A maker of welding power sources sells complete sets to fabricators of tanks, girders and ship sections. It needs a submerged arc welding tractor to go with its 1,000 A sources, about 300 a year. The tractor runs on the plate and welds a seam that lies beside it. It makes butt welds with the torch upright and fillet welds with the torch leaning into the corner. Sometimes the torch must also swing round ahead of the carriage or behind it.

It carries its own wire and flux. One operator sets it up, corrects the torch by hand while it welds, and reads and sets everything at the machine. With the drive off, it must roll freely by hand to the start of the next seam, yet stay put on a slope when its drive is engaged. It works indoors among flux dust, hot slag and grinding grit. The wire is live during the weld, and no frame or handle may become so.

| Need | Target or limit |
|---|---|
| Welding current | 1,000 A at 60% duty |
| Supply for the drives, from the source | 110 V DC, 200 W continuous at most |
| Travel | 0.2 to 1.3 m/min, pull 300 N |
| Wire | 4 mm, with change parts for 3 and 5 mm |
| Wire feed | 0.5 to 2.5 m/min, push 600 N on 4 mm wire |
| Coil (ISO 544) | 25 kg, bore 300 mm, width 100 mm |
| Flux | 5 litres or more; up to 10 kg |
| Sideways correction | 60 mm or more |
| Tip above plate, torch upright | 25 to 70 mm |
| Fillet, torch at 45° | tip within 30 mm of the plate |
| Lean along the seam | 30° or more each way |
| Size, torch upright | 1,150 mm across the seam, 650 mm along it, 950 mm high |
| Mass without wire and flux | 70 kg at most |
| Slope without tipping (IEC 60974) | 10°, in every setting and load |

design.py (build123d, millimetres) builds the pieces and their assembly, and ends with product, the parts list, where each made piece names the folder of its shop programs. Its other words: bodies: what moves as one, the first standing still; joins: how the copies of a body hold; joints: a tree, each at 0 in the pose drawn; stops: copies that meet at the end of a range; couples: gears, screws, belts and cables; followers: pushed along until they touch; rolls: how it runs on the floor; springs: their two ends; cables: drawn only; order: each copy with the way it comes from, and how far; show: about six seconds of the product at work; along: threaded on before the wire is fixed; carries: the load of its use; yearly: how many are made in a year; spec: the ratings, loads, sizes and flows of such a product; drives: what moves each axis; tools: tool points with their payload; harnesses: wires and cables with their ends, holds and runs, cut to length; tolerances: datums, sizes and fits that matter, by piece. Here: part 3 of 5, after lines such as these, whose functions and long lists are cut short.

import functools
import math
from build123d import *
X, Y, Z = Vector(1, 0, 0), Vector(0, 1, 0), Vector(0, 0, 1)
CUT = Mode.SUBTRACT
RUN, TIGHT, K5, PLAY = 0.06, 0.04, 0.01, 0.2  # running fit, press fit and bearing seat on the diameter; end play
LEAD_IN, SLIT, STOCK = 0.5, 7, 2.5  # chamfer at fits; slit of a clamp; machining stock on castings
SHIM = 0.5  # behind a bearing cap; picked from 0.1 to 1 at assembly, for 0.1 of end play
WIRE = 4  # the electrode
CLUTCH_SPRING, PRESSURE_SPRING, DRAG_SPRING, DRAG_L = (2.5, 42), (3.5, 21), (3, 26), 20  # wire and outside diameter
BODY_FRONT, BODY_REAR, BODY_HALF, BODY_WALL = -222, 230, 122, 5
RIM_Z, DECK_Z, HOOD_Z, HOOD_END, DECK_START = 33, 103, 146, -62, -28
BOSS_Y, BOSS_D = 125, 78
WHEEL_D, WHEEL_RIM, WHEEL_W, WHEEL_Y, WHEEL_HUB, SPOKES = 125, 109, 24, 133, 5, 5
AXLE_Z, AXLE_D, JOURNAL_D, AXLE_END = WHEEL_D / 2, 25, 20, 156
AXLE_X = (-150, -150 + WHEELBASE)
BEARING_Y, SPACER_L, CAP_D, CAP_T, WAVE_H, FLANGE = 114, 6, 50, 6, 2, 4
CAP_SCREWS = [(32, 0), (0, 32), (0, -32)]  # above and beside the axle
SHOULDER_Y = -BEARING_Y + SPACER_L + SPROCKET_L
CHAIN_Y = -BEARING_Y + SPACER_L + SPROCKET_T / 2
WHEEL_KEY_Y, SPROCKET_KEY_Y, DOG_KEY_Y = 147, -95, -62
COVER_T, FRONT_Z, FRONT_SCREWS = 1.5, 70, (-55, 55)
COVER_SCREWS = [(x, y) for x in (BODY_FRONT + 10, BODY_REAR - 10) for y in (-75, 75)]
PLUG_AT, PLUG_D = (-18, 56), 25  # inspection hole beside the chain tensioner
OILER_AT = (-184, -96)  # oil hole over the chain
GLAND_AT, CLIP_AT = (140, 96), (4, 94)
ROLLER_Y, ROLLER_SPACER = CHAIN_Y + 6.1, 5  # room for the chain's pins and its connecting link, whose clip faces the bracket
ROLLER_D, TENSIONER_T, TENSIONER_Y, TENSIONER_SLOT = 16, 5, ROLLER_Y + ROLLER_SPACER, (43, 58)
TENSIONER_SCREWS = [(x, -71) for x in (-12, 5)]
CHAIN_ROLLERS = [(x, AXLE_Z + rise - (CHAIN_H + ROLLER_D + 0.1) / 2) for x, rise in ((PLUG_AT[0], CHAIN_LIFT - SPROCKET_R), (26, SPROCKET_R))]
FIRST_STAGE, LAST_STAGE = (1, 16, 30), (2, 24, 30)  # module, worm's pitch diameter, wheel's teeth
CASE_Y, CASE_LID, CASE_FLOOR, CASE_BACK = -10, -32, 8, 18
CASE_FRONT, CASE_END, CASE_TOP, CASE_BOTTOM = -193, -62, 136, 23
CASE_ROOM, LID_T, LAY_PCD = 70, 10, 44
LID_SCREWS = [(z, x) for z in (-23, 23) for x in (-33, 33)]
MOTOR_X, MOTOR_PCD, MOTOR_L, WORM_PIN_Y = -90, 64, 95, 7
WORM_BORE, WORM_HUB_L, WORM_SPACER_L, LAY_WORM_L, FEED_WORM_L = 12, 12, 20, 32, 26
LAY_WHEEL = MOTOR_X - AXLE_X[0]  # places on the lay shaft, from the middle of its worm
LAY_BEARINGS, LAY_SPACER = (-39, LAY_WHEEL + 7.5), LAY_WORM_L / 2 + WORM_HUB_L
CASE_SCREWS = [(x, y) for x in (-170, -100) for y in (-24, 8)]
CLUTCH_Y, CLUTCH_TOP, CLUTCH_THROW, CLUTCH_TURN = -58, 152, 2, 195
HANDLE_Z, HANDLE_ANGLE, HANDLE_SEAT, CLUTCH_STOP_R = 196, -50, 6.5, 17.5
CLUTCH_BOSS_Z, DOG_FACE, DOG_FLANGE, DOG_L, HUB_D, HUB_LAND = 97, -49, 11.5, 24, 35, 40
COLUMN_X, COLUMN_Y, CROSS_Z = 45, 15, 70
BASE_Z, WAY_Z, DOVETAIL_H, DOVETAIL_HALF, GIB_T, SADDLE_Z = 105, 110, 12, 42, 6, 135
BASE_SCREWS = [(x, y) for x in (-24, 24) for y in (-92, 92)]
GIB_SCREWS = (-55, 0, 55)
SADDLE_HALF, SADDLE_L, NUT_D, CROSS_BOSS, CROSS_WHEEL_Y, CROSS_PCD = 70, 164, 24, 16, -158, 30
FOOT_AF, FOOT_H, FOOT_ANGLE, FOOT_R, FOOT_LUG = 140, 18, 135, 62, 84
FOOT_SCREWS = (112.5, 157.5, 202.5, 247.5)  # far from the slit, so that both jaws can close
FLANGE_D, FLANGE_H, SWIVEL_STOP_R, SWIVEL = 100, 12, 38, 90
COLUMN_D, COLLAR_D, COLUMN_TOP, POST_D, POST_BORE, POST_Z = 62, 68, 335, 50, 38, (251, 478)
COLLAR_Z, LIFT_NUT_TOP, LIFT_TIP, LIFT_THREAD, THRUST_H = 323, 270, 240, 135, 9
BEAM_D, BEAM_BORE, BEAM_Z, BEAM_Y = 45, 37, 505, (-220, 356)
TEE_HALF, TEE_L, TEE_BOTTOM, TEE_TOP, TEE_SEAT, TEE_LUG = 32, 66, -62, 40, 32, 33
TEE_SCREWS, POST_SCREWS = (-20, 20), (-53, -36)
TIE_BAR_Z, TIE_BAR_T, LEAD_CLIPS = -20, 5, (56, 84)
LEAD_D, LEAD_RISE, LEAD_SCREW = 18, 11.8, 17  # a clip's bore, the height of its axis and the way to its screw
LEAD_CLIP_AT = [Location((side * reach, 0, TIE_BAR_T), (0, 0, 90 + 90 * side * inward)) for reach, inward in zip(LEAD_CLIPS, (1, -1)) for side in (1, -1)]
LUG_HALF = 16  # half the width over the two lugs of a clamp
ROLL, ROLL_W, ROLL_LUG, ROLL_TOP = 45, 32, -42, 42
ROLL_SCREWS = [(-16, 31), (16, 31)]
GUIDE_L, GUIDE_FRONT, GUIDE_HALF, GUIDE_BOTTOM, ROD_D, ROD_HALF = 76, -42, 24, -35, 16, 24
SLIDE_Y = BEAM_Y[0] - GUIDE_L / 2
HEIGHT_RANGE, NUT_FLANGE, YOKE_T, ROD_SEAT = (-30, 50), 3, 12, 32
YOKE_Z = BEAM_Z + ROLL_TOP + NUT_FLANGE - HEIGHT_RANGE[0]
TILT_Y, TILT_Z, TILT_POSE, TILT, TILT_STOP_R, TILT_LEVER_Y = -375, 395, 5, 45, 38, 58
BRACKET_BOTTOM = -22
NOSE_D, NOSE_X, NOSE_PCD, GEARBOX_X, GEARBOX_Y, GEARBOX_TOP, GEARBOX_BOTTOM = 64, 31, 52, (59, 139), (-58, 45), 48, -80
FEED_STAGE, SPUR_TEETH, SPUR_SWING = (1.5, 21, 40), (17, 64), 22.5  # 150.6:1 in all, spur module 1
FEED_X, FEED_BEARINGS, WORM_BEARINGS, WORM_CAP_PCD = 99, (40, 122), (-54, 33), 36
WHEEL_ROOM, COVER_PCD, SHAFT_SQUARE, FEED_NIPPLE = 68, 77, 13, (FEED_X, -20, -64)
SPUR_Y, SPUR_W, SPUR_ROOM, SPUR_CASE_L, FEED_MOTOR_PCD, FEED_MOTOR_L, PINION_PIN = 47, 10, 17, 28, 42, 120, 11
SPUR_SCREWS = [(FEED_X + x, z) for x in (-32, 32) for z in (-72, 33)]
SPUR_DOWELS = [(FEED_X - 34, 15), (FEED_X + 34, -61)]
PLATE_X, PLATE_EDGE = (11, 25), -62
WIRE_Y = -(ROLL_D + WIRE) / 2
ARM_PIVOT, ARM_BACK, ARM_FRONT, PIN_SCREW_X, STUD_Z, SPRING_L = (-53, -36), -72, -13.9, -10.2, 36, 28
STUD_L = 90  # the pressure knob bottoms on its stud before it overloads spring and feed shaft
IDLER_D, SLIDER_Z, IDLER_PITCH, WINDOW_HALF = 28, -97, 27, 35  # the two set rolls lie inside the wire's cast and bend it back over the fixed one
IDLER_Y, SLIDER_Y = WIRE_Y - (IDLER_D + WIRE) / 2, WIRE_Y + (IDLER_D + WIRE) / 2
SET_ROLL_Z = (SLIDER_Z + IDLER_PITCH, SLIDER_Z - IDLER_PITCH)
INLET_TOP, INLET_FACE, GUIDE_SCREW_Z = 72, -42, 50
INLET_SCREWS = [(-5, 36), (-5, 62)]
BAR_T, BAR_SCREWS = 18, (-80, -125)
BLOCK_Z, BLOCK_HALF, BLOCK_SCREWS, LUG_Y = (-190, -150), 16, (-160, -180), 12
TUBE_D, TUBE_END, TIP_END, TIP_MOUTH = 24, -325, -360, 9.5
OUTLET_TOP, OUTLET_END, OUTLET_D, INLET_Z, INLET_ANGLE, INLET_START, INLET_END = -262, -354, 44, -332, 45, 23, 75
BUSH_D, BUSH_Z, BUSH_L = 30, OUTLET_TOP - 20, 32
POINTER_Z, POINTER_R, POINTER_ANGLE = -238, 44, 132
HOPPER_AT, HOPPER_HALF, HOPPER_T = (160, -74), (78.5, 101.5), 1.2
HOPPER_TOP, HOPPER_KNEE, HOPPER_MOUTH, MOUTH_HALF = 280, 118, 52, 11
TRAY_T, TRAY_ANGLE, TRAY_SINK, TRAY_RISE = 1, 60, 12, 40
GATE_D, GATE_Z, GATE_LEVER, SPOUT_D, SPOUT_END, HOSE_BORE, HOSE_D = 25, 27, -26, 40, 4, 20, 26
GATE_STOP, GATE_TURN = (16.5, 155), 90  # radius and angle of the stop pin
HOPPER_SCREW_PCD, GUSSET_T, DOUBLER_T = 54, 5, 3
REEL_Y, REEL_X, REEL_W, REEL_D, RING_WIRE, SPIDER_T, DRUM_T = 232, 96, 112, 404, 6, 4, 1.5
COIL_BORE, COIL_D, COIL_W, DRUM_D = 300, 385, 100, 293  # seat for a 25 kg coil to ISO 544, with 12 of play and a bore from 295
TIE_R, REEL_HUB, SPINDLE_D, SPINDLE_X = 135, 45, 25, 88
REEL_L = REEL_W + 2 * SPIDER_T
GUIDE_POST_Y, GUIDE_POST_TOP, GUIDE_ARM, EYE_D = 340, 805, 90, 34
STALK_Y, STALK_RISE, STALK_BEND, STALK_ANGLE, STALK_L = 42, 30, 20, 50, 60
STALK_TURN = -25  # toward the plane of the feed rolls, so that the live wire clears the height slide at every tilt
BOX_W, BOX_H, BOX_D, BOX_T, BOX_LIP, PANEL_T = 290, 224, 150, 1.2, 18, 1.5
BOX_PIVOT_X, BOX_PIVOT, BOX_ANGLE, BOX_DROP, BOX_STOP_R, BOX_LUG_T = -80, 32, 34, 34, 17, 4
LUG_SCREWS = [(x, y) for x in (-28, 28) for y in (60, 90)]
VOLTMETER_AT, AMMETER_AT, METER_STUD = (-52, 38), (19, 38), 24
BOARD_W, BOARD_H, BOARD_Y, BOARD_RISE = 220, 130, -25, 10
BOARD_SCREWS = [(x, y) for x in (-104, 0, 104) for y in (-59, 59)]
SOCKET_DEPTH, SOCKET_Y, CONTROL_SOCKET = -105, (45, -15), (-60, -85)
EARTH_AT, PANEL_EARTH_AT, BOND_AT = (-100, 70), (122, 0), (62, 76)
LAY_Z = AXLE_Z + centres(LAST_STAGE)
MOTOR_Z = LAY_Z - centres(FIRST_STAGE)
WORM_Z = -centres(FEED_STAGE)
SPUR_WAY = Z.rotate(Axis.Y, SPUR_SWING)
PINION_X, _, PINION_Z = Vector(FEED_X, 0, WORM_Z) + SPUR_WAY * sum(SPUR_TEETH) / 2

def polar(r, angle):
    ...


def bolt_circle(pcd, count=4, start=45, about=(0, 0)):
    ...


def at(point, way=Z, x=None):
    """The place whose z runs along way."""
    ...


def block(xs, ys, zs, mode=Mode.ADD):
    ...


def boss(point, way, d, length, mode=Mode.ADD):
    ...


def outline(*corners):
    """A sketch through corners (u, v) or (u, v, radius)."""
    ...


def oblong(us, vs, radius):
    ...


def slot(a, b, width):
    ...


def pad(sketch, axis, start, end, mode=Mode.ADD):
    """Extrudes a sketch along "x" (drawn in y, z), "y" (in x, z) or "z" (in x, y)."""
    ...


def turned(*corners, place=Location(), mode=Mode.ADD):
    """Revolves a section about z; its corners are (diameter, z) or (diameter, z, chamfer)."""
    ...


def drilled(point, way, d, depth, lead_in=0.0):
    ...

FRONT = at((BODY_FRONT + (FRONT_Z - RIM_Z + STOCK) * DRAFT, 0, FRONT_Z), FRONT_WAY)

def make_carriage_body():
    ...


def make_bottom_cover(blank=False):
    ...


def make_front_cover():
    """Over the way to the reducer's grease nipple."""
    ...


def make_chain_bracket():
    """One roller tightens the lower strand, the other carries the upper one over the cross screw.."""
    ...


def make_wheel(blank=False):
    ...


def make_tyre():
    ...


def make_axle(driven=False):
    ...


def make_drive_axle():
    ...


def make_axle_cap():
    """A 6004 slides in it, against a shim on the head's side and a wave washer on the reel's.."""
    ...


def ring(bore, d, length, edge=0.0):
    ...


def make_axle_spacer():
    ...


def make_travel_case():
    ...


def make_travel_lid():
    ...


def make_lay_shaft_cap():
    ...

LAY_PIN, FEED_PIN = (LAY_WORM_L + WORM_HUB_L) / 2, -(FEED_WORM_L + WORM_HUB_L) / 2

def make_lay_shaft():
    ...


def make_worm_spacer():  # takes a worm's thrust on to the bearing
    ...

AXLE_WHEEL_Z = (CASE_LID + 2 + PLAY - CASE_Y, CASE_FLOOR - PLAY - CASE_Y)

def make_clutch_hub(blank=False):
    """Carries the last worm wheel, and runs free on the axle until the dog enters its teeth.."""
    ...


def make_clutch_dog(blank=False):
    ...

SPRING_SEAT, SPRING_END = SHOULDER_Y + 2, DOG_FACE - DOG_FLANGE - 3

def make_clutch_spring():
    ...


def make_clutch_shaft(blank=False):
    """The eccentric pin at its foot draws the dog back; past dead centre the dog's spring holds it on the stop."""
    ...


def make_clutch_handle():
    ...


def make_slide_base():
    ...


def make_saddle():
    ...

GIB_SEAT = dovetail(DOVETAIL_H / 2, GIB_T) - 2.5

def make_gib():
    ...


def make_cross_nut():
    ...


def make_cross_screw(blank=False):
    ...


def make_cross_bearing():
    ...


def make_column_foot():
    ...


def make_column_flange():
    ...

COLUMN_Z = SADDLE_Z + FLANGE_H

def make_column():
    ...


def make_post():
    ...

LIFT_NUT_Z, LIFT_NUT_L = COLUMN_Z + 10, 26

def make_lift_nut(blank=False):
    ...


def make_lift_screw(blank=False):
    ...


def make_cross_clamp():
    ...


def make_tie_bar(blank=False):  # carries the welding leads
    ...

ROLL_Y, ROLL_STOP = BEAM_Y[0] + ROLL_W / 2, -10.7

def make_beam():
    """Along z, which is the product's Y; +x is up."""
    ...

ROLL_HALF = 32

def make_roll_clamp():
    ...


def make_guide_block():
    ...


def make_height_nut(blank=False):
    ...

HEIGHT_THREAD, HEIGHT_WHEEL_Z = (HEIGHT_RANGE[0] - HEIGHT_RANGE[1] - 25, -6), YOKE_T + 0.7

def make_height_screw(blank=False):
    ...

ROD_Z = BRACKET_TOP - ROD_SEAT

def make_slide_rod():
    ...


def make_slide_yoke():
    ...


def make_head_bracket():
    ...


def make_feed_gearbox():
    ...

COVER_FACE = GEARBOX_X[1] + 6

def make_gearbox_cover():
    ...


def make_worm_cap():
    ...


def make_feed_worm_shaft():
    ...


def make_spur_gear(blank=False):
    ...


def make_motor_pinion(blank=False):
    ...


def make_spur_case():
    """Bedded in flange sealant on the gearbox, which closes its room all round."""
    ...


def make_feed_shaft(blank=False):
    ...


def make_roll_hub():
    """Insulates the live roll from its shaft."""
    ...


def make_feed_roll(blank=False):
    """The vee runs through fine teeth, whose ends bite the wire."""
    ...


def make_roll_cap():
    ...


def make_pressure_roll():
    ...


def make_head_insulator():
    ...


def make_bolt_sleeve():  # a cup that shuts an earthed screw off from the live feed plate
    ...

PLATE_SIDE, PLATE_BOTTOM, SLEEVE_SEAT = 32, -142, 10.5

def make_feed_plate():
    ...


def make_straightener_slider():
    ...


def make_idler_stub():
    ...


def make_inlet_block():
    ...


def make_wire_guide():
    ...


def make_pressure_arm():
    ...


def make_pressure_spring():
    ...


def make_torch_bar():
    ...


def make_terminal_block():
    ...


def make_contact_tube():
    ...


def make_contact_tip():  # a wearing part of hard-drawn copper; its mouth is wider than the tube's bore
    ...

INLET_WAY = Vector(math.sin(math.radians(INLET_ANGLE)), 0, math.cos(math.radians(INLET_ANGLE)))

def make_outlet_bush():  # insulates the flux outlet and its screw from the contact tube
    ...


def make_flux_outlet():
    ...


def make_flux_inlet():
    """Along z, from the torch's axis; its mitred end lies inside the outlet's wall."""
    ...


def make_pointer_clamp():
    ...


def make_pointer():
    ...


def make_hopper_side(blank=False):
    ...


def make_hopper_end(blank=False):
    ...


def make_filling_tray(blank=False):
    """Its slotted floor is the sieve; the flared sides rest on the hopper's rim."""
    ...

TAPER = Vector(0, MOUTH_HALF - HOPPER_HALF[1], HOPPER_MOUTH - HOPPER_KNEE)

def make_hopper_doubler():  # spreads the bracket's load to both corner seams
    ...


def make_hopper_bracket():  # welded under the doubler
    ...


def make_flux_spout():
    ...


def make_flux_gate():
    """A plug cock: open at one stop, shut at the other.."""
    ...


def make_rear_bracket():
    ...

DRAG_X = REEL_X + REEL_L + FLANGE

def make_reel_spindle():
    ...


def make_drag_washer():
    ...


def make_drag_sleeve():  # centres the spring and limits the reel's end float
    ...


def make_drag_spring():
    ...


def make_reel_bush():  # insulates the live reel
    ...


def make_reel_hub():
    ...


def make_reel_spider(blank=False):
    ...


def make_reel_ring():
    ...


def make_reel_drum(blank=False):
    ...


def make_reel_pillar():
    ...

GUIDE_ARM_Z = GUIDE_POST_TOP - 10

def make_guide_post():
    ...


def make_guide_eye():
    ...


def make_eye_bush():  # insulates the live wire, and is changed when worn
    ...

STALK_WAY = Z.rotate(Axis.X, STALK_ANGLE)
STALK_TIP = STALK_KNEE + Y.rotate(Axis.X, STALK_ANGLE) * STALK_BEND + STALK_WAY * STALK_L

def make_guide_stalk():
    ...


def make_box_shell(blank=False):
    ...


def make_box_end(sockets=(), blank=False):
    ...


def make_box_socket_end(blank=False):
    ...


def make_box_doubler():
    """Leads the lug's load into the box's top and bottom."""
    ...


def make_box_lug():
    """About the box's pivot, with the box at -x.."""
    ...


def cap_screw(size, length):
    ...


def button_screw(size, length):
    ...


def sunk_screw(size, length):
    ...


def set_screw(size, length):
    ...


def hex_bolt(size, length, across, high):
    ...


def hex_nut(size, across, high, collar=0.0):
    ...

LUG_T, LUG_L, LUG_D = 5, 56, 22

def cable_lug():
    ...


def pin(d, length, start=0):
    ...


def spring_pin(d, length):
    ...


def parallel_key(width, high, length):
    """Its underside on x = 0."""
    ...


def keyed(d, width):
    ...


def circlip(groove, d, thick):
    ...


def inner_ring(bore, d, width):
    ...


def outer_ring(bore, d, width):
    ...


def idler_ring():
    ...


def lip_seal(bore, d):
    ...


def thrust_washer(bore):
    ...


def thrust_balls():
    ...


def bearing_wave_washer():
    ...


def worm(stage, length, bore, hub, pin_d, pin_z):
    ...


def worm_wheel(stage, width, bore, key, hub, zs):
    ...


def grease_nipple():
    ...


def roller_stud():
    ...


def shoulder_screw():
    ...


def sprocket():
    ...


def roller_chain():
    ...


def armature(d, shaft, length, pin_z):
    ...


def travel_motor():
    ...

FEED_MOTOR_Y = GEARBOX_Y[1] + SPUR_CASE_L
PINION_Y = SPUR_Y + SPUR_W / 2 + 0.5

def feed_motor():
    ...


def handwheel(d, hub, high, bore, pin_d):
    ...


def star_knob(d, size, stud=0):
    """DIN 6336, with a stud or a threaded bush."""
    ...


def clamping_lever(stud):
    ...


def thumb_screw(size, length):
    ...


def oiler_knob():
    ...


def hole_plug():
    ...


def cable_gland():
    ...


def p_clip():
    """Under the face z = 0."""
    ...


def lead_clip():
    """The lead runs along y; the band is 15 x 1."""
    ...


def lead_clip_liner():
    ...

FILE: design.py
def wire_coil():
    turns = COIL_W // WIRE
    with BuildPart() as coil:
        with BuildSketch(Plane.XZ):
            with BuildLine():
                top = COIL_D / 2 - 1.2
                Polyline((top, 0), (COIL_BORE / 2, 0), (COIL_BORE / 2, turns * WIRE), (top, turns * WIRE))
                for k in range(turns):
                    ThreePointArc((top, k * WIRE), (COIL_D / 2, (k + 0.5) * WIRE), (top, (k + 1) * WIRE))
            make_face()
        revolve(axis=Axis.Z)
    return coil.part


HOSE_REACH = math.hypot(HOPPER_AT[0], HOPPER_AT[1] - WIRE_Y)
HOSE_ANGLE = math.degrees(math.atan2(HOPPER_AT[1] - WIRE_Y, HOPPER_AT[0]))


def flux_hose():
    top = Vector(HOSE_REACH, 0, SPOUT_END - 1 - INLET_Z)
    with BuildPart() as hose:
        with BuildLine():
            FilletPolyline(top, top - Z * 50, INLET_WAY * (INLET_END + 22), INLET_WAY * (INLET_END - 20), radius=90)
        with BuildSketch(Plane(top)):
            Circle(HOSE_D / 2)
            Circle(HOSE_BORE / 2, mode=CUT)
        sweep()
    return hose.part


def hose_clip():
    with BuildPart() as clip:
        turned((HOSE_D, -4.5), (HOSE_D + 1.4, -4.5), (HOSE_D + 1.4, 4.5), (HOSE_D, 4.5))
        boss((HOSE_D / 2 + 4.2, -9, 0), Y, 8, 18)
    return clip.part


def solder_tags(z, *places):
    for x in places:
        block((x - 0.4, x + 0.4), (-1.4, 1.4), (z - 5, z))


def push_button():
    """Its shoulder bears on the panel's back, z = 0."""
    with BuildPart() as button:
        turned((0, -26), (26, -26, 1), (26, 0), (22, 0), (22, 9), (20, 9), (20, 15, 2), (0, 15))
        solder_tags(-26, -4, 4)
    return button.part


def mushroom_button():
    """Its collar bears on the panel's front, z = 0."""
    with BuildPart() as button:
        turned((0, -28), (22, -28, 1), (22, 0), (28, 0), (28, 7), (18, 7), (18, 12), (32, 12), (32, 22, 4), (0, 23))
        solder_tags(-28, -4, 4)
    return button.part


def toggle_switch():
    with BuildPart() as switch:
        block((-6.6, 6.6), (-4, 4), (-10, 0))
        boss((0, 0, 0), Z, 6, 9)
        turned((0, 0), (2.2, 0), (3, 12, 0.5), (0, 12), place=Location((0, 0, 7.5), (-6, 0, 0)))
        solder_tags(-10, -4, 4)
    return switch.part


def potentiometer():
    with BuildPart() as pot:
        turned((0, -10), (24, -10, 1), (24, 0), (8, 0), (8, 7), (6, 7), (6, 20), (0, 20))
        solder_tags(-10, -5, 0, 5)
    return pot.part


def control_knob():
    with BuildPart() as knob:
        turned((15, 0), (32, 0), (32, 3), (23, 6), (21, 21, 1.5), (0, 21), (0, 17.5), (5.97, 17.5), (5.97, 12), (6.2, 11), (6.2, 5), (15, 5))
        for u, v in bolt_circle(24, 10, 0):
            drilled((u, v, 7), Z, 4, 15)
    return knob.part


def voltmeter():
    with BuildPart() as meter:
        turned((0, -28), (44, -28, 1), (44, 0), (50, 0), (50, 5, 1), (44, 5), (44, 3), (0, 3))
        solder_tags(-28, -8, 8)
    return meter.part


def ammeter_case():
    with BuildPart() as meter:
        pad(oblong((-30, 30), (-30, 30), 3), "z", 0, 9)
        pad(oblong((-27, 27), (-27, 27), 2), "z", 4, 9, CUT)
        boss((0, 0, 0), -Z, 44, 28)
        solder_tags(-28, -8, 8)
        for s in (-METER_STUD, METER_STUD):
            boss((s, s, 0), -Z, 3, 9)
        with Locations((0, -16, 4)):
            with PolarLocations(33, 11, 50, 88):
                Box(6, 0.7, 0.8, mode=CUT)  # the scale's ticks
    return meter.part


def ammeter_movement():
    with BuildPart() as movement:
        pad(outline((-26, -26), (26, -26), (26, -15), (9, -15), (0, -5, 9), (-9, -15), (-26, -15)), "z", 4, 7)
        pad(slot((0, -12), (-8, 17), 0.9), "z", 5, 5.6)
    return movement.part


def ammeter_glass():
    with BuildPart() as glass:
        pad(oblong((-27, 27), (-27, 27), 2), "z", 7.5, 9)
    return glass.part


def round_socket(d):
    """Its flange bears on the inside of the wall, z = 0."""
    with BuildPart() as socket:
        turned((0, -9), (d - 1, -9), (d - 1, -2.5), (d + 4, -2.5), (d + 4, 0), (d, 0), (d, 13), (d - 3, 13), (d - 3, 1), (0, 1))
    return socket.part


PLUG_L = 46


def round_plug(d):
    with BuildPart() as plug:
        turned((0, 1.5), (d - 3.3, 1.5), (d - 3.3, 13), (d, 13), (d, 5), (d + 4, 5, 0.5), (d + 4, 17, 0.5), (d + 1, 17), (d + 1, 32), (d - 5, 38), (d - 5, PLUG_L), (0, PLUG_L))
    return plug.part


def clinch_nut():
    with BuildPart() as nut:
        turned((4, -0.9), (5.4, -0.9), (5.4, 0), (7.9, 0), (7.9, 2), (4, 2))
    return nut.part


def make_control_board():
    with BuildPart() as board:
        block((-BOARD_W / 2, BOARD_W / 2), (-BOARD_H / 2, BOARD_H / 2), (0, 1.6))
        with Locations(BOARD_SCREWS):
            Hole(1.6)
    return board.part


# Frames of the sub-assemblies

CLIP = Pos(*CLIP_AT, DECK_Z - BODY_WALL)
MAST = Pos(COLUMN_X, COLUMN_Y)
FOOT = MAST * Location((0, 0, SADDLE_Z), (0, 0, FOOT_ANGLE))
TEE = MAST * Pos(0, 0, BEAM_Z)
TIE_BAR = TEE * at((-TEE_HALF, 0, TIE_BAR_Z), -X)
SLIDE = Pos(COLUMN_X, SLIDE_Y)
HEAD = Location((0, TILT_Y, TILT_Z), (TILT_POSE, 0, 0))
TORCH = HEAD * Pos(0, WIRE_Y)
OUTLET = TORCH * Location((0, 0, INLET_Z), (0, 0, HOSE_ANGLE))
POINTER = TORCH * Location((0, 0, POINTER_Z), (0, 0, POINTER_ANGLE))
HOPPER = HEAD * Pos(*HOPPER_AT)
GATE = HOPPER * at((0, 0, GATE_Z), Y, Z)
CLUTCH = Location((AXLE_X[0], CLUTCH_Y, CLUTCH_TOP), (0, 0, HANDLE_ANGLE))
LAY = at((AXLE_X[0], CASE_Y, LAY_Z), X, -Z)
FEED_WORM = HEAD * at((FEED_X, 0, WORM_Z), Y, Z)
FEED_MOTOR_AT = HEAD * at((PINION_X, FEED_MOTOR_Y, PINION_Z), Y, Z)
REEL = at((REEL_X, REEL_Y, BEAM_Z), X)
BOX_LUG = Location((BOX_PIVOT_X, REEL_Y, BEAM_Z), (0, 0, BOX_ANGLE))
BOX = BOX_LUG * at((-BOX_PIVOT - DOUBLER_T - BOX_D, 0, -BOX_DROP), -X, -Y)
BOARD = BOX * Pos(0, BOARD_Y, BOARD_RISE - BOX_D)
SOCKETS = [BOX * at((BOX_W / 2 - BOX_T, y, SOCKET_DEPTH), X) for y in SOCKET_Y]
CONTROL = BOX * at((CONTROL_SOCKET[0], BOX_T - BOX_H / 2, CONTROL_SOCKET[1]), -Y)
STALK = SLIDE * Location((0, STALK_Y, YOKE_Z), (0, 0, STALK_TURN))
EYE_WAY = STALK_WAY.rotate(Axis.Z, STALK_TURN)
FRONT_EYE = at((STALK * Pos(STALK_TIP)).position + EYE_WAY * 8.5, X.cross(EYE_WAY), -EYE_WAY)
REAR_EYE = at((COLUMN_X + GUIDE_ARM - 0.5, GUIDE_POST_Y, GUIDE_ARM_Z), (0, *polar(1, 145)), -X)
ROLLERS = [at((x, ROLLER_Y, z), -Y) for x, z in CHAIN_ROLLERS]
CORNERS = [(x, side) for x in AXLE_X for side in (-1, 1)]


def on_axle(x, y, side=1):
    return at((x, side * y, AXLE_Z), Y * side, Z)


def on_head(x, y=0, z=0, side=1):
    return HEAD * at((x, y, z), X * side, -Z)


if __name__ == "__main__":
    wheel, tyre, axle_cap, spacer, chain_wheel = make_wheel(), make_tyre(), make_axle_cap(), make_axle_spacer(), sprocket()
    axle_key, worm_spacer, big_handwheel = parallel_key(6, 6, 14), make_worm_spacer(), handwheel(63, 24, 34, 12, 4)
    slide_rod, bolt_sleeve, idler_stub, guide_eye = make_slide_rod(), make_bolt_sleeve(), make_idler_stub(), make_guide_eye()
    hopper_side, hopper_end, stop_pin = make_hopper_side(), make_hopper_end(), spring_pin(6, 12)
    spider, reel_ring, pillar, reel_bush = make_reel_spider(), make_reel_ring(), make_reel_pillar(), make_reel_bush()
    button, toggle, pot, knob = push_button(), toggle_switch(), potentiometer(), control_knob()
    handwheels = [at((COLUMN_X, CROSS_WHEEL_Y, CROSS_Z), -Y), TEE * Pos(0, 0, TEE_TOP + PLAY)]
    idlers = [(0, IDLER_Y, SLIDER_Z), *((-0.1, SLIDER_Y, z) for z in SET_ROLL_Z)]
    earth_studs = [(BOX * Pos(*EARTH_AT, BOX_T - BOX_D), BOX_T), (BOX * at((*PANEL_EARTH_AT, 0), -Z), PANEL_T), (BOX * Pos(*BOND_AT, BOX_T - BOX_D), BOX_T)]
    rods, eyes = (-ROD_HALF, ROD_HALF), (REAR_EYE, FRONT_EYE)
    stud_nuts = [HEAD * at((0, INLET_FACE, STUD_Z), -Y), at((COLUMN_X + 9, GUIDE_POST_Y, GUIDE_ARM_Z), X), *(eye * at((EYE_D / 2, 0, 0), X) for eye in eyes), STALK * Pos(0, 0, YOKE_T)]
    assembly = Compound(children=[
        Location() * make_carriage_body(),  # Carriage body-1
        Pos(0, 0, RIM_Z - COVER_T) * make_bottom_cover(),  # Bottom cover-1
        *[at((x, y, RIM_Z - COVER_T), -Z) * button_screw(5, 12) for x, y in COVER_SCREWS],  # Bottom screw
        FRONT * make_front_cover(),  # Front cover-1
        *[FRONT * Pos(y, 0, COVER_T) * button_screw(5, 8) for y in FRONT_SCREWS],  # Front screw
        at((PLUG_AT[0], 2.7 - BODY_HALF, PLUG_AT[1]), -Y) * hole_plug(),  # Inspection plug-1
        Pos(*OILER_AT, CLUTCH_TOP) * oiler_knob(),  # Oil hole knob-1
        Pos(*GLAND_AT, BASE_Z) * cable_gland(),  # Cable gland-1
        CLIP * p_clip(),  # Cable clip-1
        CLIP * at((0, 0, -2), -Z) * button_screw(6, 8),  # Clip screw-1
        on_axle(AXLE_X[0], 0) * make_drive_axle(),  # Drive axle-1
        on_axle(AXLE_X[1], 0) * make_axle(),  # Axle-1
        *[on_axle(x, BEARING_Y, side) * inner_ring(20, 42, 12) for x, side in CORNERS],  # Axle bearing inner
        *[on_axle(x, BEARING_Y, side) * outer_ring(20, 42, 12) for x, side in CORNERS],  # Axle bearing outer
        *[on_axle(x, BOSS_Y, side) * axle_cap for x, side in CORNERS],  # Axle cap
        *[on_axle(x, BOSS_Y + CAP_T, side) * Pos(*p) * button_screw(5, 16) for x, side in CORNERS for p in CAP_SCREWS],  # Axle cap screw
        *[on_axle(x, BEARING_Y + 12, -1) * ring(30, 42, WAVE_H) for x in AXLE_X],  # Axle shim
        *[on_axle(x, BEARING_Y + 12) * bearing_wave_washer() for x in AXLE_X],  # Axle wave washer
        *[on_axle(x, BEARING_Y + 12, side) * spacer for x, side in CORNERS],  # Axle spacer
        *[on_axle(x, -BEARING_Y) * spacer for x in AXLE_X],  # Axle spacer
        *[on_axle(x, BEARING_Y + 12 + SPACER_L, side) * spacer for x, side in CORNERS],  # Axle spacer
        *[on_axle(x, WHEEL_KEY_Y, side) * keyed(JOURNAL_D, 6) * axle_key for x, side in CORNERS],  # Axle key
        *[on_axle(x, SPROCKET_KEY_Y) * keyed(JOURNAL_D, 6) * axle_key for x in AXLE_X],  # Axle key
        *[on_axle(x, WHEEL_Y, side) * wheel for x, side in CORNERS],  # Wheel
        *[on_axle(x, WHEEL_Y, side) * tyre for x, side in CORNERS],  # Tyre
        *[on_axle(x, WHEEL_Y + WHEEL_W, side) * ring(8.4, 28, 4, LEAD_IN) for x, side in CORNERS],  # Wheel washer
        *[on_axle(x, WHEEL_Y + WHEEL_W + 4, side) * button_screw(8, 16) for x, side in CORNERS],  # Wheel screw
        *[on_axle(x, CHAIN_Y) * chain_wheel for x in AXLE_X],  # Sprocket
        at((AXLE_X[0], CHAIN_Y, AXLE_Z), -Y) * roller_chain(),  # Chain-1
        Location() * make_chain_bracket(),  # Chain bracket-1
        *[at((x, y, DECK_Z - BODY_WALL - TENSIONER_T), -Z) * ring(6.4, 12, 1.6) for x, y in TENSIONER_SCREWS],  # Chain bracket washer
        *[at((x, y, DECK_Z - BODY_WALL - TENSIONER_T - 1.6), -Z) * cap_screw(6, 12) for x, y in TENSIONER_SCREWS],  # Chain bracket screw
        *[place * roller_stud() for place in ROLLERS],  # Chain roller stud
        *[place * Pos(0, 0, 0.6) * ring(8.06, ROLLER_D, 11, 0.15) for place in ROLLERS],  # Chain roller
        *[place * at((0, 0, 0), -Z) * ring(6.4, 12, ROLLER_SPACER) for place in ROLLERS],  # Chain roller spacer
        *[place * at((0, 0, -ROLLER_SPACER - TENSIONER_T), -Z) * ring(6.4, 18, 1.6) for place in ROLLERS],  # Chain roller washer
        *[place * at((0, 0, -ROLLER_SPACER - TENSIONER_T - 1.6), -Z) * hex_nut(6, 10, 3) for place in ROLLERS],  # Chain roller nut

        Location() * make_travel_case(),  # Travel case-1
        *[Pos(x, y, HOOD_Z - 0.05) * sunk_screw(6, 20) for x, y in CASE_SCREWS],  # Case screw
        on_axle(AXLE_X[0], -CASE_LID, -1) * make_travel_lid(),  # Travel lid-1
        *[on_axle(AXLE_X[0], LID_T - CASE_LID, -1) * Pos(*p) * button_screw(5, 20) for p in LID_SCREWS],  # Lid screw
        on_axle(AXLE_X[0], CASE_BACK - 7) * lip_seal(HUB_D, 47),  # Hub seal-1
        on_axle(AXLE_X[0], LID_T - 7 - CASE_LID, -1) * lip_seal(HUB_LAND, 52),  # Lid seal-1
        at((CASE_FRONT, CASE_Y, FRONT_Z), -X) * grease_nipple(),  # Grease nipple-1
        on_axle(AXLE_X[0], CASE_Y) * make_clutch_hub(),  # Clutch hub-1
        on_axle(AXLE_X[0], CASE_Y) * keyed(HUB_D, 5) * parallel_key(5, 5, 25),  # Hub key-1
        on_axle(AXLE_X[0], CASE_Y) * worm_wheel(LAST_STAGE, 16, HUB_D, 5, 50, AXLE_WHEEL_Z),  # Axle worm wheel-1
        LAY * make_lay_shaft(),  # Lay shaft-1
        LAY * worm(LAST_STAGE, LAY_WORM_L, WORM_BORE, 18, 4, LAY_PIN),  # Lay shaft worm-1
        *[place * at((0, 0, z), X) * spring_pin(4, 16) for place, z in ((LAY, LAY_PIN), (FEED_WORM, FEED_PIN))],  # Worm pin
        *[place * Pos(0, 0, z) * worm_spacer for place, z in ((LAY, LAY_SPACER), (FEED_WORM, FEED_WORM_L / 2))],  # Worm spacer
        LAY * Pos(0, 0, LAY_WHEEL) * worm_wheel(FIRST_STAGE, 10, WORM_BORE, 4, 22, (LAY_SPACER + WORM_SPACER_L - LAY_WHEEL, 6.5)),  # First worm wheel-1
        LAY * Pos(0, 0, LAY_WHEEL - 3) * keyed(WORM_BORE, 4) * parallel_key(4, 4, 14),  # Lay shaft key-1
        LAY * Pos(0, 0, LAY_BEARINGS[1] - 1) * ring(WORM_BORE, 18, 1),  # Lay shaft shim-1
        LAY * Pos(0, 0, LAY_BEARINGS[0]) * inner_ring(15, 35, 11),  # Lay bearing inner-1
        LAY * Pos(0, 0, LAY_BEARINGS[0]) * outer_ring(15, 35, 11),  # Lay bearing outer-1
        LAY * Pos(0, 0, LAY_BEARINGS[1]) * inner_ring(12, 32, 10),  # Lay end bearing inner-1
        LAY * Pos(0, 0, LAY_BEARINGS[1]) * outer_ring(12, 32, 10),  # Lay end bearing outer-1
        LAY * Pos(0, 0, LAY_BEARINGS[0] - SHIM) * ring(25, 35, SHIM),  # Lay cap shim-1
        at((CASE_FRONT, CASE_Y, LAY_Z), -X) * make_lay_shaft_cap(),  # Lay shaft cap-1
        *[at((CASE_FRONT - FLANGE, *p), -X) * cap_screw(4, 12) for p in bolt_circle(LAY_PCD, about=(CASE_Y, LAY_Z))],  # Lay cap screw
        at((MOTOR_X, CASE_BACK, MOTOR_Z), Y, Z) * travel_motor(),  # Travel motor-1
        at((MOTOR_X, CASE_BACK, MOTOR_Z), Y, Z) * armature(38, 38, MOTOR_L, WORM_PIN_Y - CASE_BACK),  # Travel motor rotor-1
        *[at((x, CASE_BACK + 5, z), Y) * cap_screw(4, 12) for x, z in bolt_circle(MOTOR_PCD, about=(MOTOR_X, MOTOR_Z))],  # Travel motor screw
        at((MOTOR_X, CASE_Y, MOTOR_Z), Y, Z) * worm(FIRST_STAGE, 18, 8, 13, 3, WORM_PIN_Y - CASE_Y),  # Motor worm-1
        Pos(MOTOR_X, WORM_PIN_Y, MOTOR_Z) * spring_pin(3, 12),  # Motor pin-1

        on_axle(AXLE_X[0], DOG_FACE) * make_clutch_dog(),  # Clutch dog-1
        on_axle(AXLE_X[0], DOG_KEY_Y) * keyed(AXLE_D, 8) * parallel_key(8, 7, 20),  # Dog key-1
        on_axle(AXLE_X[0], SHOULDER_Y) * ring(25, 44, 2),  # Spring seat washer-1
        on_axle(AXLE_X[0], SPRING_SEAT) * make_clutch_spring(),  # Clutch spring-1
        CLUTCH * make_clutch_shaft(),  # Clutch shaft-1

        CLUTCH * Pos(0, 0, CLUTCH_BOSS_Z - CLUTCH_TOP - 1.15) * circlip(15.2, 21, 1),  # Clutch circlip-1
        CLUTCH * Pos(HANDLE_SEAT, 0, HANDLE_Z - CLUTCH_TOP) * make_clutch_handle(),  # Clutch handle-1
        CLUTCH * at((-8, 0, HANDLE_Z - CLUTCH_TOP), -X) * button_screw(8, 30),  # Handle screw-1
        Pos(AXLE_X[0], CLUTCH_Y + CLUTCH_STOP_R, CLUTCH_TOP - 1) * spring_pin(4, 12),  # Clutch stop pin-1

        Pos(COLUMN_X, 0, BASE_Z) * make_slide_base(),  # Slide base-1
        *[Pos(COLUMN_X + x, y, WAY_Z + DOVETAIL_H - 6) * cap_screw(6, 20) for x, y in BASE_SCREWS],  # Base screw
        MAST * Pos(0, 0, WAY_Z) * make_saddle(),  # Saddle-1
        MAST * Pos(0, 0, WAY_Z) * make_gib(),  # Gib-1
        *[MAST * at((GIB_SEAT + 35, y, WAY_Z + DOVETAIL_H / 2), X) * set_screw(6, 35) for y in GIB_SCREWS],  # Gib screw
        *[MAST * at((SADDLE_HALF, y, WAY_Z + DOVETAIL_H / 2), X) * hex_nut(6, 10, 5.2) for y in GIB_SCREWS],  # Gib nut
        MAST * Pos(0, 0, CROSS_Z) * make_cross_nut(),  # Cross nut-1
        MAST * Pos(0, 0, SADDLE_Z - 0.25) * sunk_screw(8, 20),  # Cross nut screw-1
        at((COLUMN_X, -BOSS_Y, CROSS_Z), Y) * make_cross_screw(),  # Cross screw-1
        at((COLUMN_X, -BOSS_Y, CROSS_Z), -Y) * make_cross_bearing(),  # Cross screw housing-1
        *[at((x, 1 - BOSS_Y - CROSS_BOSS, z), -Y) * cap_screw(5, 25) for x, z in bolt_circle(CROSS_PCD, 2, 0, (COLUMN_X, CROSS_Z))],  # Housing screw
        *[place * big_handwheel for place in handwheels],  # Handwheel
        *[place * at((0, 0, 8), X) * spring_pin(4, 24) for place in handwheels],  # Handwheel pin

        FOOT * make_column_foot(),  # Column foot-1
        *[FOOT * Pos(*polar(FOOT_R, angle), FOOT_H - 8) * cap_screw(8, 20) for angle in FOOT_SCREWS],  # Foot screw
        FOOT * at((FOOT_LUG, -LUG_HALF, FOOT_H / 2), -Y) * clamping_lever(32),  # Clamping lever-1
        MAST * Pos(SWIVEL_STOP_R, 0, SADDLE_Z - 1.5) * stop_pin,  # Stop pin-1
        MAST * Pos(0, 0, SADDLE_Z) * make_column_flange(),  # Column flange-1
        MAST * Pos(0, 0, COLUMN_Z) * make_column(),  # Column-1
        MAST * Pos(0, 0, LIFT_NUT_Z) * make_lift_nut(),  # Lift nut-1
        MAST * at((0, COLLAR_D / 2 - 1, COLLAR_Z), Y) * cap_screw(8, 12),  # Lift guide screw-1
        MAST * at(((POST_D - RUN) / 2 + 16, 0, COLLAR_Z), X, -Z) * clamping_lever(16),  # Lift lock lever-1
        MAST * Pos(0, 0, POST_Z[0]) * make_post(),  # Post-1
        MAST * Pos(0, 0, LIFT_TIP) * make_lift_screw(),  # Lift screw-1
        TEE * make_cross_clamp(),  # Cross clamp-1
        TEE * Pos(0, 0, TEE_SEAT) * ring(12, 16, TEE_TOP - TEE_SEAT, 0.3),  # Lift bush-1
        TEE * at((0, 0, TEE_SEAT), -Z) * thrust_washer(13),  # Lift bearing housing washer-1
        TEE * Pos(0, 0, TEE_SEAT - THRUST_H / 2) * thrust_balls(),  # Lift bearing balls-1
        TEE * Pos(0, 0, TEE_SEAT - THRUST_H) * thrust_washer(12),  # Lift bearing shaft washer-1
        *[TEE * at((0, side * TEE_L / 2, z), Y * side) * button_screw(6, 16) for side in (-1, 1) for z in POST_SCREWS],  # Post screw
        *[TEE * Pos(TEE_LUG, y, 21) * cap_screw(8, 35) for y in TEE_SCREWS],  # Beam screw
        TIE_BAR * make_tie_bar(),  # Tie bar-1
        *[TIE_BAR * Pos(y, 0, TIE_BAR_T) * button_screw(6, 16) for y in TEE_SCREWS],  # Tie bar screw
        *[TIE_BAR * place * lead_clip() for place in LEAD_CLIP_AT],  # Lead clip
        *[TIE_BAR * place * lead_clip_liner() for place in LEAD_CLIP_AT],  # Lead clip liner
        *[TIE_BAR * place * Pos(LEAD_SCREW, 0, 2.2) * ring(6.4, 12, 1.6) for place in LEAD_CLIP_AT],  # Lead clip washer
        *[TIE_BAR * place * Pos(LEAD_SCREW, 0, 3.8) * button_screw(6, 10) for place in LEAD_CLIP_AT],  # Lead clip screw
        at((COLUMN_X, 0, BEAM_Z), Y, Z) * make_beam(),  # Beam-1

        Pos(COLUMN_X, BEAM_Y[0], BEAM_Z) * make_roll_clamp(),  # Roll clamp-1
        at((COLUMN_X - LUG_HALF, ROLL_Y, BEAM_Z + ROLL_LUG), -X, -Z) * clamping_lever(32),  # Clamping lever-2
        at((COLUMN_X - ROLL_HALF, ROLL_Y, BEAM_Z), -X) * cap_screw(6, 16),  # Roll stop screw-1
        *[at((COLUMN_X + x, BEAM_Y[0] + ROLL_W - 8, BEAM_Z + z), Y) * cap_screw(8, 40) for x, z in ROLL_SCREWS],  # Guide block screw
        SLIDE * Pos(0, 0, BEAM_Z) * make_guide_block(),  # Guide block-1
        *[SLIDE * Pos(0, y, BEAM_Z + z) * ring(ROD_D + 0.03, 18, 20) for z in (GUIDE_BOTTOM, ROLL_TOP - 21) for y in rods],  # Rod bush
        SLIDE * Pos(0, 0, BEAM_Z + ROLL_TOP) * make_height_nut(),  # Height nut-1
        SLIDE * at((0, -ROD_HALF - ROD_D / 2 - 12, BEAM_Z + 4), -Y) * star_knob(32, 6, 12),  # Height lock knob-1
        *[SLIDE * Pos(0, y, ROD_Z) * slide_rod for y in rods],  # Slide rod
        SLIDE * Pos(0, 0, YOKE_Z) * make_slide_yoke(),  # Slide yoke-1
        *[SLIDE * at((0, y, z), way) * cap_screw(8, 20) for z, way in ((TILT_Z + BRACKET_BOTTOM + 8, -Z), (YOKE_Z + YOKE_T, Z)) for y in rods],  # Rod screw
        SLIDE * Pos(0, 0, YOKE_Z) * make_height_screw(),  # Height screw-1
        SLIDE * Pos(0, 0, YOKE_Z + YOKE_T) * ring(10.5, 20, HEIGHT_WHEEL_Z - YOKE_T),  # Height wave washer-1
        SLIDE * Pos(0, 0, YOKE_Z + HEIGHT_WHEEL_Z) * handwheel(42, 20, 26, 10, 3),  # Height handwheel-1
        SLIDE * at((0, 0, YOKE_Z + HEIGHT_WHEEL_Z + 6), X) * spring_pin(3, 20),  # Height pin-1
        Pos(COLUMN_X, TILT_Y, TILT_Z) * make_head_bracket(),  # Head bracket-1
        at((COLUMN_X, TILT_Y + TILT_LEVER_Y, TILT_Z + BRACKET_BOTTOM), -Z, Y) * clamping_lever(45),  # Tilt lever-1

        HEAD * make_feed_gearbox(),  # Feed gearbox-1
        on_head(GEARBOX_X[0] + 1.5, 0, -TILT_STOP_R) * stop_pin,  # Stop pin-2
        HEAD * at((GEARBOX_X[1], 0, 0), X) * make_gearbox_cover(),  # Gearbox cover-1
        *[on_head(COVER_FACE - 0.05, *p) * sunk_screw(5, 16) for p in bolt_circle(COVER_PCD)],  # Gearbox cover screw
        on_head(0) * make_feed_shaft(),  # Feed shaft-1
        on_head(FEED_X + 5) * keyed(17, 5) * parallel_key(5, 5, 16),  # Feed key-1
        on_head(FEED_X) * worm_wheel(FEED_STAGE, 14, 17, 5, 30, (-8, FEED_BEARINGS[1] - 1 - FEED_X)),  # Feed worm wheel-1
        on_head(FEED_BEARINGS[1] - 1) * ring(17, 24, 1),  # Feed shim-1
        *[on_head(x) * inner_ring(17, 40, 12) for x in FEED_BEARINGS],  # Feed bearing inner
        *[on_head(x) * outer_ring(17, 40, 12) for x in FEED_BEARINGS],  # Feed bearing outer
        on_head(FEED_BEARINGS[1] + 12) * ring(28, 40, SHIM),  # Cover shim-1
        HEAD * at(FEED_NIPPLE, -Z) * grease_nipple(),  # Grease nipple-2
        on_head(NOSE_X + 7.5, side=-1) * lip_seal(17, 30),  # Feed seal-1
        FEED_WORM * make_feed_worm_shaft(),  # Feed worm shaft-1
        FEED_WORM * at((0, 0, 0), -Z) * worm(FEED_STAGE, FEED_WORM_L, WORM_BORE, 17, 4, -FEED_PIN),  # Feed worm-1
        FEED_WORM * Pos(0, 0, WORM_BEARINGS[0] - SHIM) * ring(20, 28, SHIM),  # Worm cap shim-1
        *[FEED_WORM * Pos(0, 0, y) * inner_ring(12, 28, 8) for y in WORM_BEARINGS],  # Worm bearing inner
        *[FEED_WORM * Pos(0, 0, y) * outer_ring(12, 28, 8) for y in WORM_BEARINGS],  # Worm bearing outer
        HEAD * at((FEED_X, GEARBOX_Y[0], WORM_Z), -Y) * make_worm_cap(),  # Worm cap-1
        *[HEAD * at((x, GEARBOX_Y[0] - FLANGE, z), -Y) * cap_screw(4, 12) for x, z in bolt_circle(WORM_CAP_PCD, about=(FEED_X, WORM_Z))],  # Worm cap screw
        FEED_WORM * Pos(0, 0, PINION_Y) * make_spur_gear(),  # Spur gear-1
        FEED_WORM * Pos(0, 0, PINION_Y) * keyed(10, 3) * parallel_key(3, 3, 10),  # Spur key-1
        FEED_WORM * Pos(0, 0, SPUR_Y + SPUR_W + 1.05) * circlip(9.6, 14, 1),  # Spur circlip-1
        HEAD * make_spur_case(),  # Spur case-1
        *[HEAD * at((x, GEARBOX_Y[1] - 5.5, z), Y) * pin(4, 12) for x, z in SPUR_DOWELS],  # Dowel
        *[HEAD * at((x, FEED_MOTOR_Y - 5, z), Y) * cap_screw(5, 30) for x, z in SPUR_SCREWS],  # Spur case screw
        FEED_MOTOR_AT * feed_motor(),  # Feed motor-1
        HEAD * at((PINION_X, FEED_MOTOR_Y, PINION_Z), Y, SPUR_WAY) * armature(48, 26, FEED_MOTOR_L, PINION_Y + PINION_PIN - FEED_MOTOR_Y),  # Feed motor rotor-1
        *[HEAD * at((x, GEARBOX_Y[1] + SPUR_ROOM + 5, z), -Y) * button_screw(5, 12) for x, z in bolt_circle(FEED_MOTOR_PCD, about=(PINION_X, PINION_Z))],  # Feed motor screw
        HEAD * at((PINION_X, PINION_Y, PINION_Z), Y, SPUR_WAY) * make_motor_pinion(),  # Motor pinion-1
        HEAD * at((PINION_X, PINION_Y + PINION_PIN, PINION_Z), SPUR_WAY, Y) * spring_pin(3, 12),  # Motor pin-2

        on_head(PLATE_X[1]) * make_head_insulator(),  # Head insulator-1
        HEAD * make_feed_plate(),  # Feed plate-1
        *[on_head(PLATE_X[0] + SLEEVE_SEAT, *p, -1) * bolt_sleeve for p in bolt_circle(NOSE_PCD)],  # Bolt sleeve
        *[on_head(PLATE_X[0] + SLEEVE_SEAT - 2.5, *p, -1) * ring(6.4, 12, 1.6) for p in bolt_circle(NOSE_PCD)],  # Feed plate washer
        *[on_head(PLATE_X[0] + SLEEVE_SEAT - 4.1, *p, -1) * cap_screw(6, 25) for p in bolt_circle(NOSE_PCD)],  # Feed plate screw
        on_head(0) * make_roll_hub(),  # Roll hub-1
        on_head(0) * make_feed_roll(),  # Feed roll-1
        on_head(-8, side=-1) * make_roll_cap(),  # Roll cap-1
        on_head(-15, side=-1) * star_knob(32, 6, 20),  # Roll knob-1
        HEAD * make_inlet_block(),  # Inlet block-1
        *[on_head(ARM_FRONT + 6, *p, -1) * cap_screw(6, 30) for p in INLET_SCREWS],  # Inlet screw
        TORCH * Pos(0, 0, INLET_TOP) * make_wire_guide(),  # Wire guide-1
        on_head(-12.95, WIRE_Y, GUIDE_SCREW_Z, -1) * set_screw(5, 8),  # Wire guide screw-1
        HEAD * make_pressure_arm(),  # Pressure arm-1
        on_head(PLATE_X[0], *ARM_PIVOT, -1) * shoulder_screw(),  # Arm pivot screw-1
        on_head(0, 2 * WIRE_Y) * make_pressure_roll(),  # Pressure roll-1
        on_head(-4.5, 2 * WIRE_Y) * inner_ring(10, 30, 9),  # Pressure bearing inner-1
        on_head(-4.5, 2 * WIRE_Y) * outer_ring(10, 30, 9),  # Pressure bearing outer-1
        *[on_head(x, 2 * WIRE_Y) * ring(10, 16, 2) for x in (-6.5, 4.5)],  # Pressure shim
        on_head(PLATE_X[0] - 24.5, 2 * WIRE_Y) * pin(10, 24),  # Pressure pin-1
        HEAD * at((PIN_SCREW_X, 2 * WIRE_Y + 10, 0), Y) * set_screw(4, 5),  # Pressure pin screw-1
        HEAD * at((0, INLET_FACE + 9, STUD_Z), Y) * pin(8, STUD_L, -STUD_L),  # Pressure stud-1
        HEAD * at((0, ARM_BACK, STUD_Z), -Y) * make_pressure_spring(),  # Pressure spring-1
        HEAD * at((0, ARM_BACK - SPRING_L, STUD_Z), -Y) * ring(8.4, 24, 2),  # Pressure washer-1
        HEAD * at((0, ARM_BACK - SPRING_L - 2, STUD_Z), -Y) * star_knob(50, 8),  # Pressure knob-1
        HEAD * Pos(0, SLIDER_Y, SLIDER_Z) * make_straightener_slider(),  # Straightener slider-1
        HEAD * at((sum(PLATE_X) / 2, SLIDER_Y + 12 + 30, SLIDER_Z), Y, Z) * thumb_screw(6, 30),  # Straightener screw-1
        *[on_head(x + PLATE_X[0], y, z, -1) * idler_stub for x, y, z in idlers],  # Idler stub
        *[on_head(x - 7, y, z) * ring(8, 14, 14) for x, y, z in idlers],  # Idler inner ring
        *[on_head(x, y, z) * idler_ring() for x, y, z in idlers],  # Idler roll
        *[on_head(x - 7, y, z, -1) * cap_screw(8, 30) for x, y, z in idlers],  # Idler screw

        HEAD * make_torch_bar(),  # Torch bar-1
        *[HEAD * at((x, PLATE_EDGE - BAR_T + 8, z), -Y) * cap_screw(8, 20) for x, zs in ((sum(PLATE_X) / 2, BAR_SCREWS), (8, BLOCK_SCREWS)) for z in zs],  # Torch bar screw
        HEAD * make_terminal_block(),  # Terminal block-1
        *[on_head(side * BLOCK_HALF, LUG_Y, sum(BLOCK_Z) / 2, side) * Rot(0, 0, 90 * side) * cable_lug() for side in (-1, 1)],  # Cable lug
        *[on_head(side * (BLOCK_HALF + LUG_T), LUG_Y, sum(BLOCK_Z) / 2, side) * ring(13, 24, 2.5) for side in (-1, 1)],  # Lug washer
        *[on_head(side * (BLOCK_HALF + LUG_T + 2.5), LUG_Y, sum(BLOCK_Z) / 2, side) * hex_bolt(12, 20, 18, 7.5) for side in (-1, 1)],  # Lug bolt
        TORCH * Pos(0, 0, BLOCK_Z[0]) * make_contact_tube(),  # Contact tube-1
        TORCH * Pos(0, 0, TUBE_END) * make_contact_tip(),  # Contact tip-1
        TORCH * Pos(0, 0, BUSH_Z) * make_outlet_bush(),  # Outlet bush-1
        OUTLET * make_flux_outlet(),  # Flux outlet-1
        OUTLET * Rot(0, INLET_ANGLE, 0) * make_flux_inlet(),  # Flux inlet-1
        *[place * at((-d / 2 - 16, 0, z), -X) * thumb_screw(6, 16) for place, d, z in ((OUTLET, BUSH_D - 0.1, OUTLET_TOP - INLET_Z - 10), (POINTER, TUBE_D - RUN, 0))],  # Thumb screw
        POINTER * make_pointer_clamp(),  # Pointer clamp-1
        POINTER * Pos(POINTER_R - 0.25, 0) * make_pointer(),  # Pointer-1
        POINTER * at((POINTER_R + 2.25 + 10, 0, 0), X) * thumb_screw(4, 10),  # Pointer screw-1

        *[HOPPER * Rot(0, 0, angle) * hopper_side for angle in (0, 180)],  # Hopper side
        *[HOPPER * Rot(0, 0, angle) * hopper_end for angle in (90, 270)],  # Hopper end
        HOPPER * Pos(0, 0, HOPPER_TOP - TRAY_SINK) * make_filling_tray(),  # Filling tray-1
        HOPPER * at((0, HOPPER_HALF[1], HOPPER_KNEE), X.cross(TAPER).normalized(), TAPER) * Pos(0, 0, HOPPER_T) * make_hopper_doubler(),  # Hopper doubler-1
        HEAD * at((COVER_FACE, 0, 0), X) * make_hopper_bracket(),  # Hopper bracket-1
        *[on_head(COVER_FACE + GUSSET_T, *p) * cap_screw(6, 16) for p in bolt_circle(HOPPER_SCREW_PCD, 3, 90)],  # Hopper screw
        HOPPER * Pos(0, 0, GATE_Z) * make_flux_spout(),  # Flux spout-1
        GATE * make_flux_gate(),  # Flux gate-1
        GATE * Pos(0, 0, 15) * ring(25.2, 32, 1.05),  # Gate wave washer-1
        GATE * Pos(0, 0, 16.05) * circlip(23.9, 30, 1.2),  # Gate circlip-1
        GATE * Pos(*polar(*GATE_STOP), -14) * spring_pin(4, 10),  # Gate stop pin-1
        GATE * at((-19, 0, GATE_LEVER), -X) * spring_pin(6, 60),  # Gate lever-1
        OUTLET * flux_hose(),  # Flux hose-1
        *[OUTLET * place * hose_clip() for place in (Pos(HOSE_REACH, 0, SPOUT_END - 12 - INLET_Z), Rot(0, INLET_ANGLE, 0) * Pos(0, 0, INLET_END - 10))],  # Hose clip

        Pos(COLUMN_X, REEL_Y, BEAM_Z) * make_rear_bracket(),  # Rear bracket-1
        Pos(COLUMN_X, REEL_Y, BEAM_Z + 31) * cap_screw(8, 65),  # Rear bracket screw-1
        REEL * Pos(0, 0, SPINDLE_X - REEL_X) * make_reel_spindle(),  # Reel spindle-1
        REEL * make_reel_hub(),  # Reel hub-1
        *[REEL * place * reel_bush for place in (Location(), at((0, 0, REEL_L), -Z))],  # Reel bush
        *[REEL * Pos(0, 0, z) * spider for z in (0, SPIDER_T + REEL_W)],  # Reel spider
        *[REEL * Pos(0, 0, z) * reel_ring for z in (SPIDER_T + RING_WIRE / 2, SPIDER_T + REEL_W - RING_WIRE / 2)],  # Reel ring
        REEL * Pos(0, 0, SPIDER_T) * make_reel_drum(),  # Reel drum-1
        *[REEL * Pos(*p, SPIDER_T) * pillar for p in bolt_circle(2 * TIE_R, 4, 0)],  # Reel pillar
        *[REEL * Pos(*p, REEL_L) * star_knob(40, 8) for p in bolt_circle(2 * TIE_R, 4, 0)],  # Reel knob
        REEL * Pos(0, (DRUM_D - COIL_BORE) / 2, SPIDER_T) * wire_coil(),  # Wire coil-1
        REEL * Pos(0, 0, DRAG_X - REEL_X) * make_drag_washer(),  # Drag washer-1
        REEL * Pos(0, 0, DRAG_X + 3 - REEL_X) * make_drag_sleeve(),  # Drag sleeve-1
        REEL * Pos(0, 0, DRAG_X + 3 - REEL_X) * make_drag_spring(),  # Drag spring-1
        REEL * Pos(0, 0, DRAG_X + 3 + DRAG_L - REEL_X) * ring(13, 37, 3),  # Spindle washer-1
        REEL * Pos(0, 0, DRAG_X + 6 + DRAG_L - REEL_X) * hex_nut(12, 18, 10.8, 3.6),  # Spindle nut-1
        Pos(COLUMN_X, GUIDE_POST_Y, BEAM_Z) * make_guide_post(),  # Guide post-1
        at((COLUMN_X, GUIDE_POST_Y, BEAM_Z - 21), -Z) * hex_nut(12, 18, 10.8, 3.6),  # Guide post nut-1
        at((COLUMN_X - 9, GUIDE_POST_Y, GUIDE_ARM_Z), -X) * pin(8, GUIDE_ARM, -GUIDE_ARM),  # Guide arm-1
        *[place * hex_nut(8, 13, 4) for place in stud_nuts],  # Stud nut
        STALK * make_guide_stalk(),  # Guide stalk-1
        *[place * guide_eye for place in eyes],  # Guide eye
        *[place * make_eye_bush() for place in eyes],  # Eye bush
        *[place * Pos(0, 0, 7.25) * circlip(15.2, 21, 1) for place in eyes],  # Eye circlip

        BOX_LUG * make_box_lug(),  # Box lug-1
        BOX_LUG * Pos(0, 0, BOX_LUG_T) * star_knob(50, 10, 20),  # Box knob-1
        Pos(BOX_PIVOT_X + BOX_STOP_R, REEL_Y, BEAM_Z - 1.5) * stop_pin,  # Stop pin-3
        BOX * make_box_shell(),  # Box shell-1
        BOX * at((-BOX_W / 2, 0, 0), X) * make_box_end(),  # Box end-1
        BOX * at((BOX_W / 2, 0, 0), -X, -Y) * make_box_socket_end(),  # Box socket end-1
        BOX * Pos(0, 0, -BOX_D - DOUBLER_T) * make_box_doubler(),  # Box doubler-1
        *[BOX * at((*p, -BOX_D - DOUBLER_T - BOX_LUG_T), -Z) * button_screw(6, 20) for p in LUG_SCREWS],  # Box screw
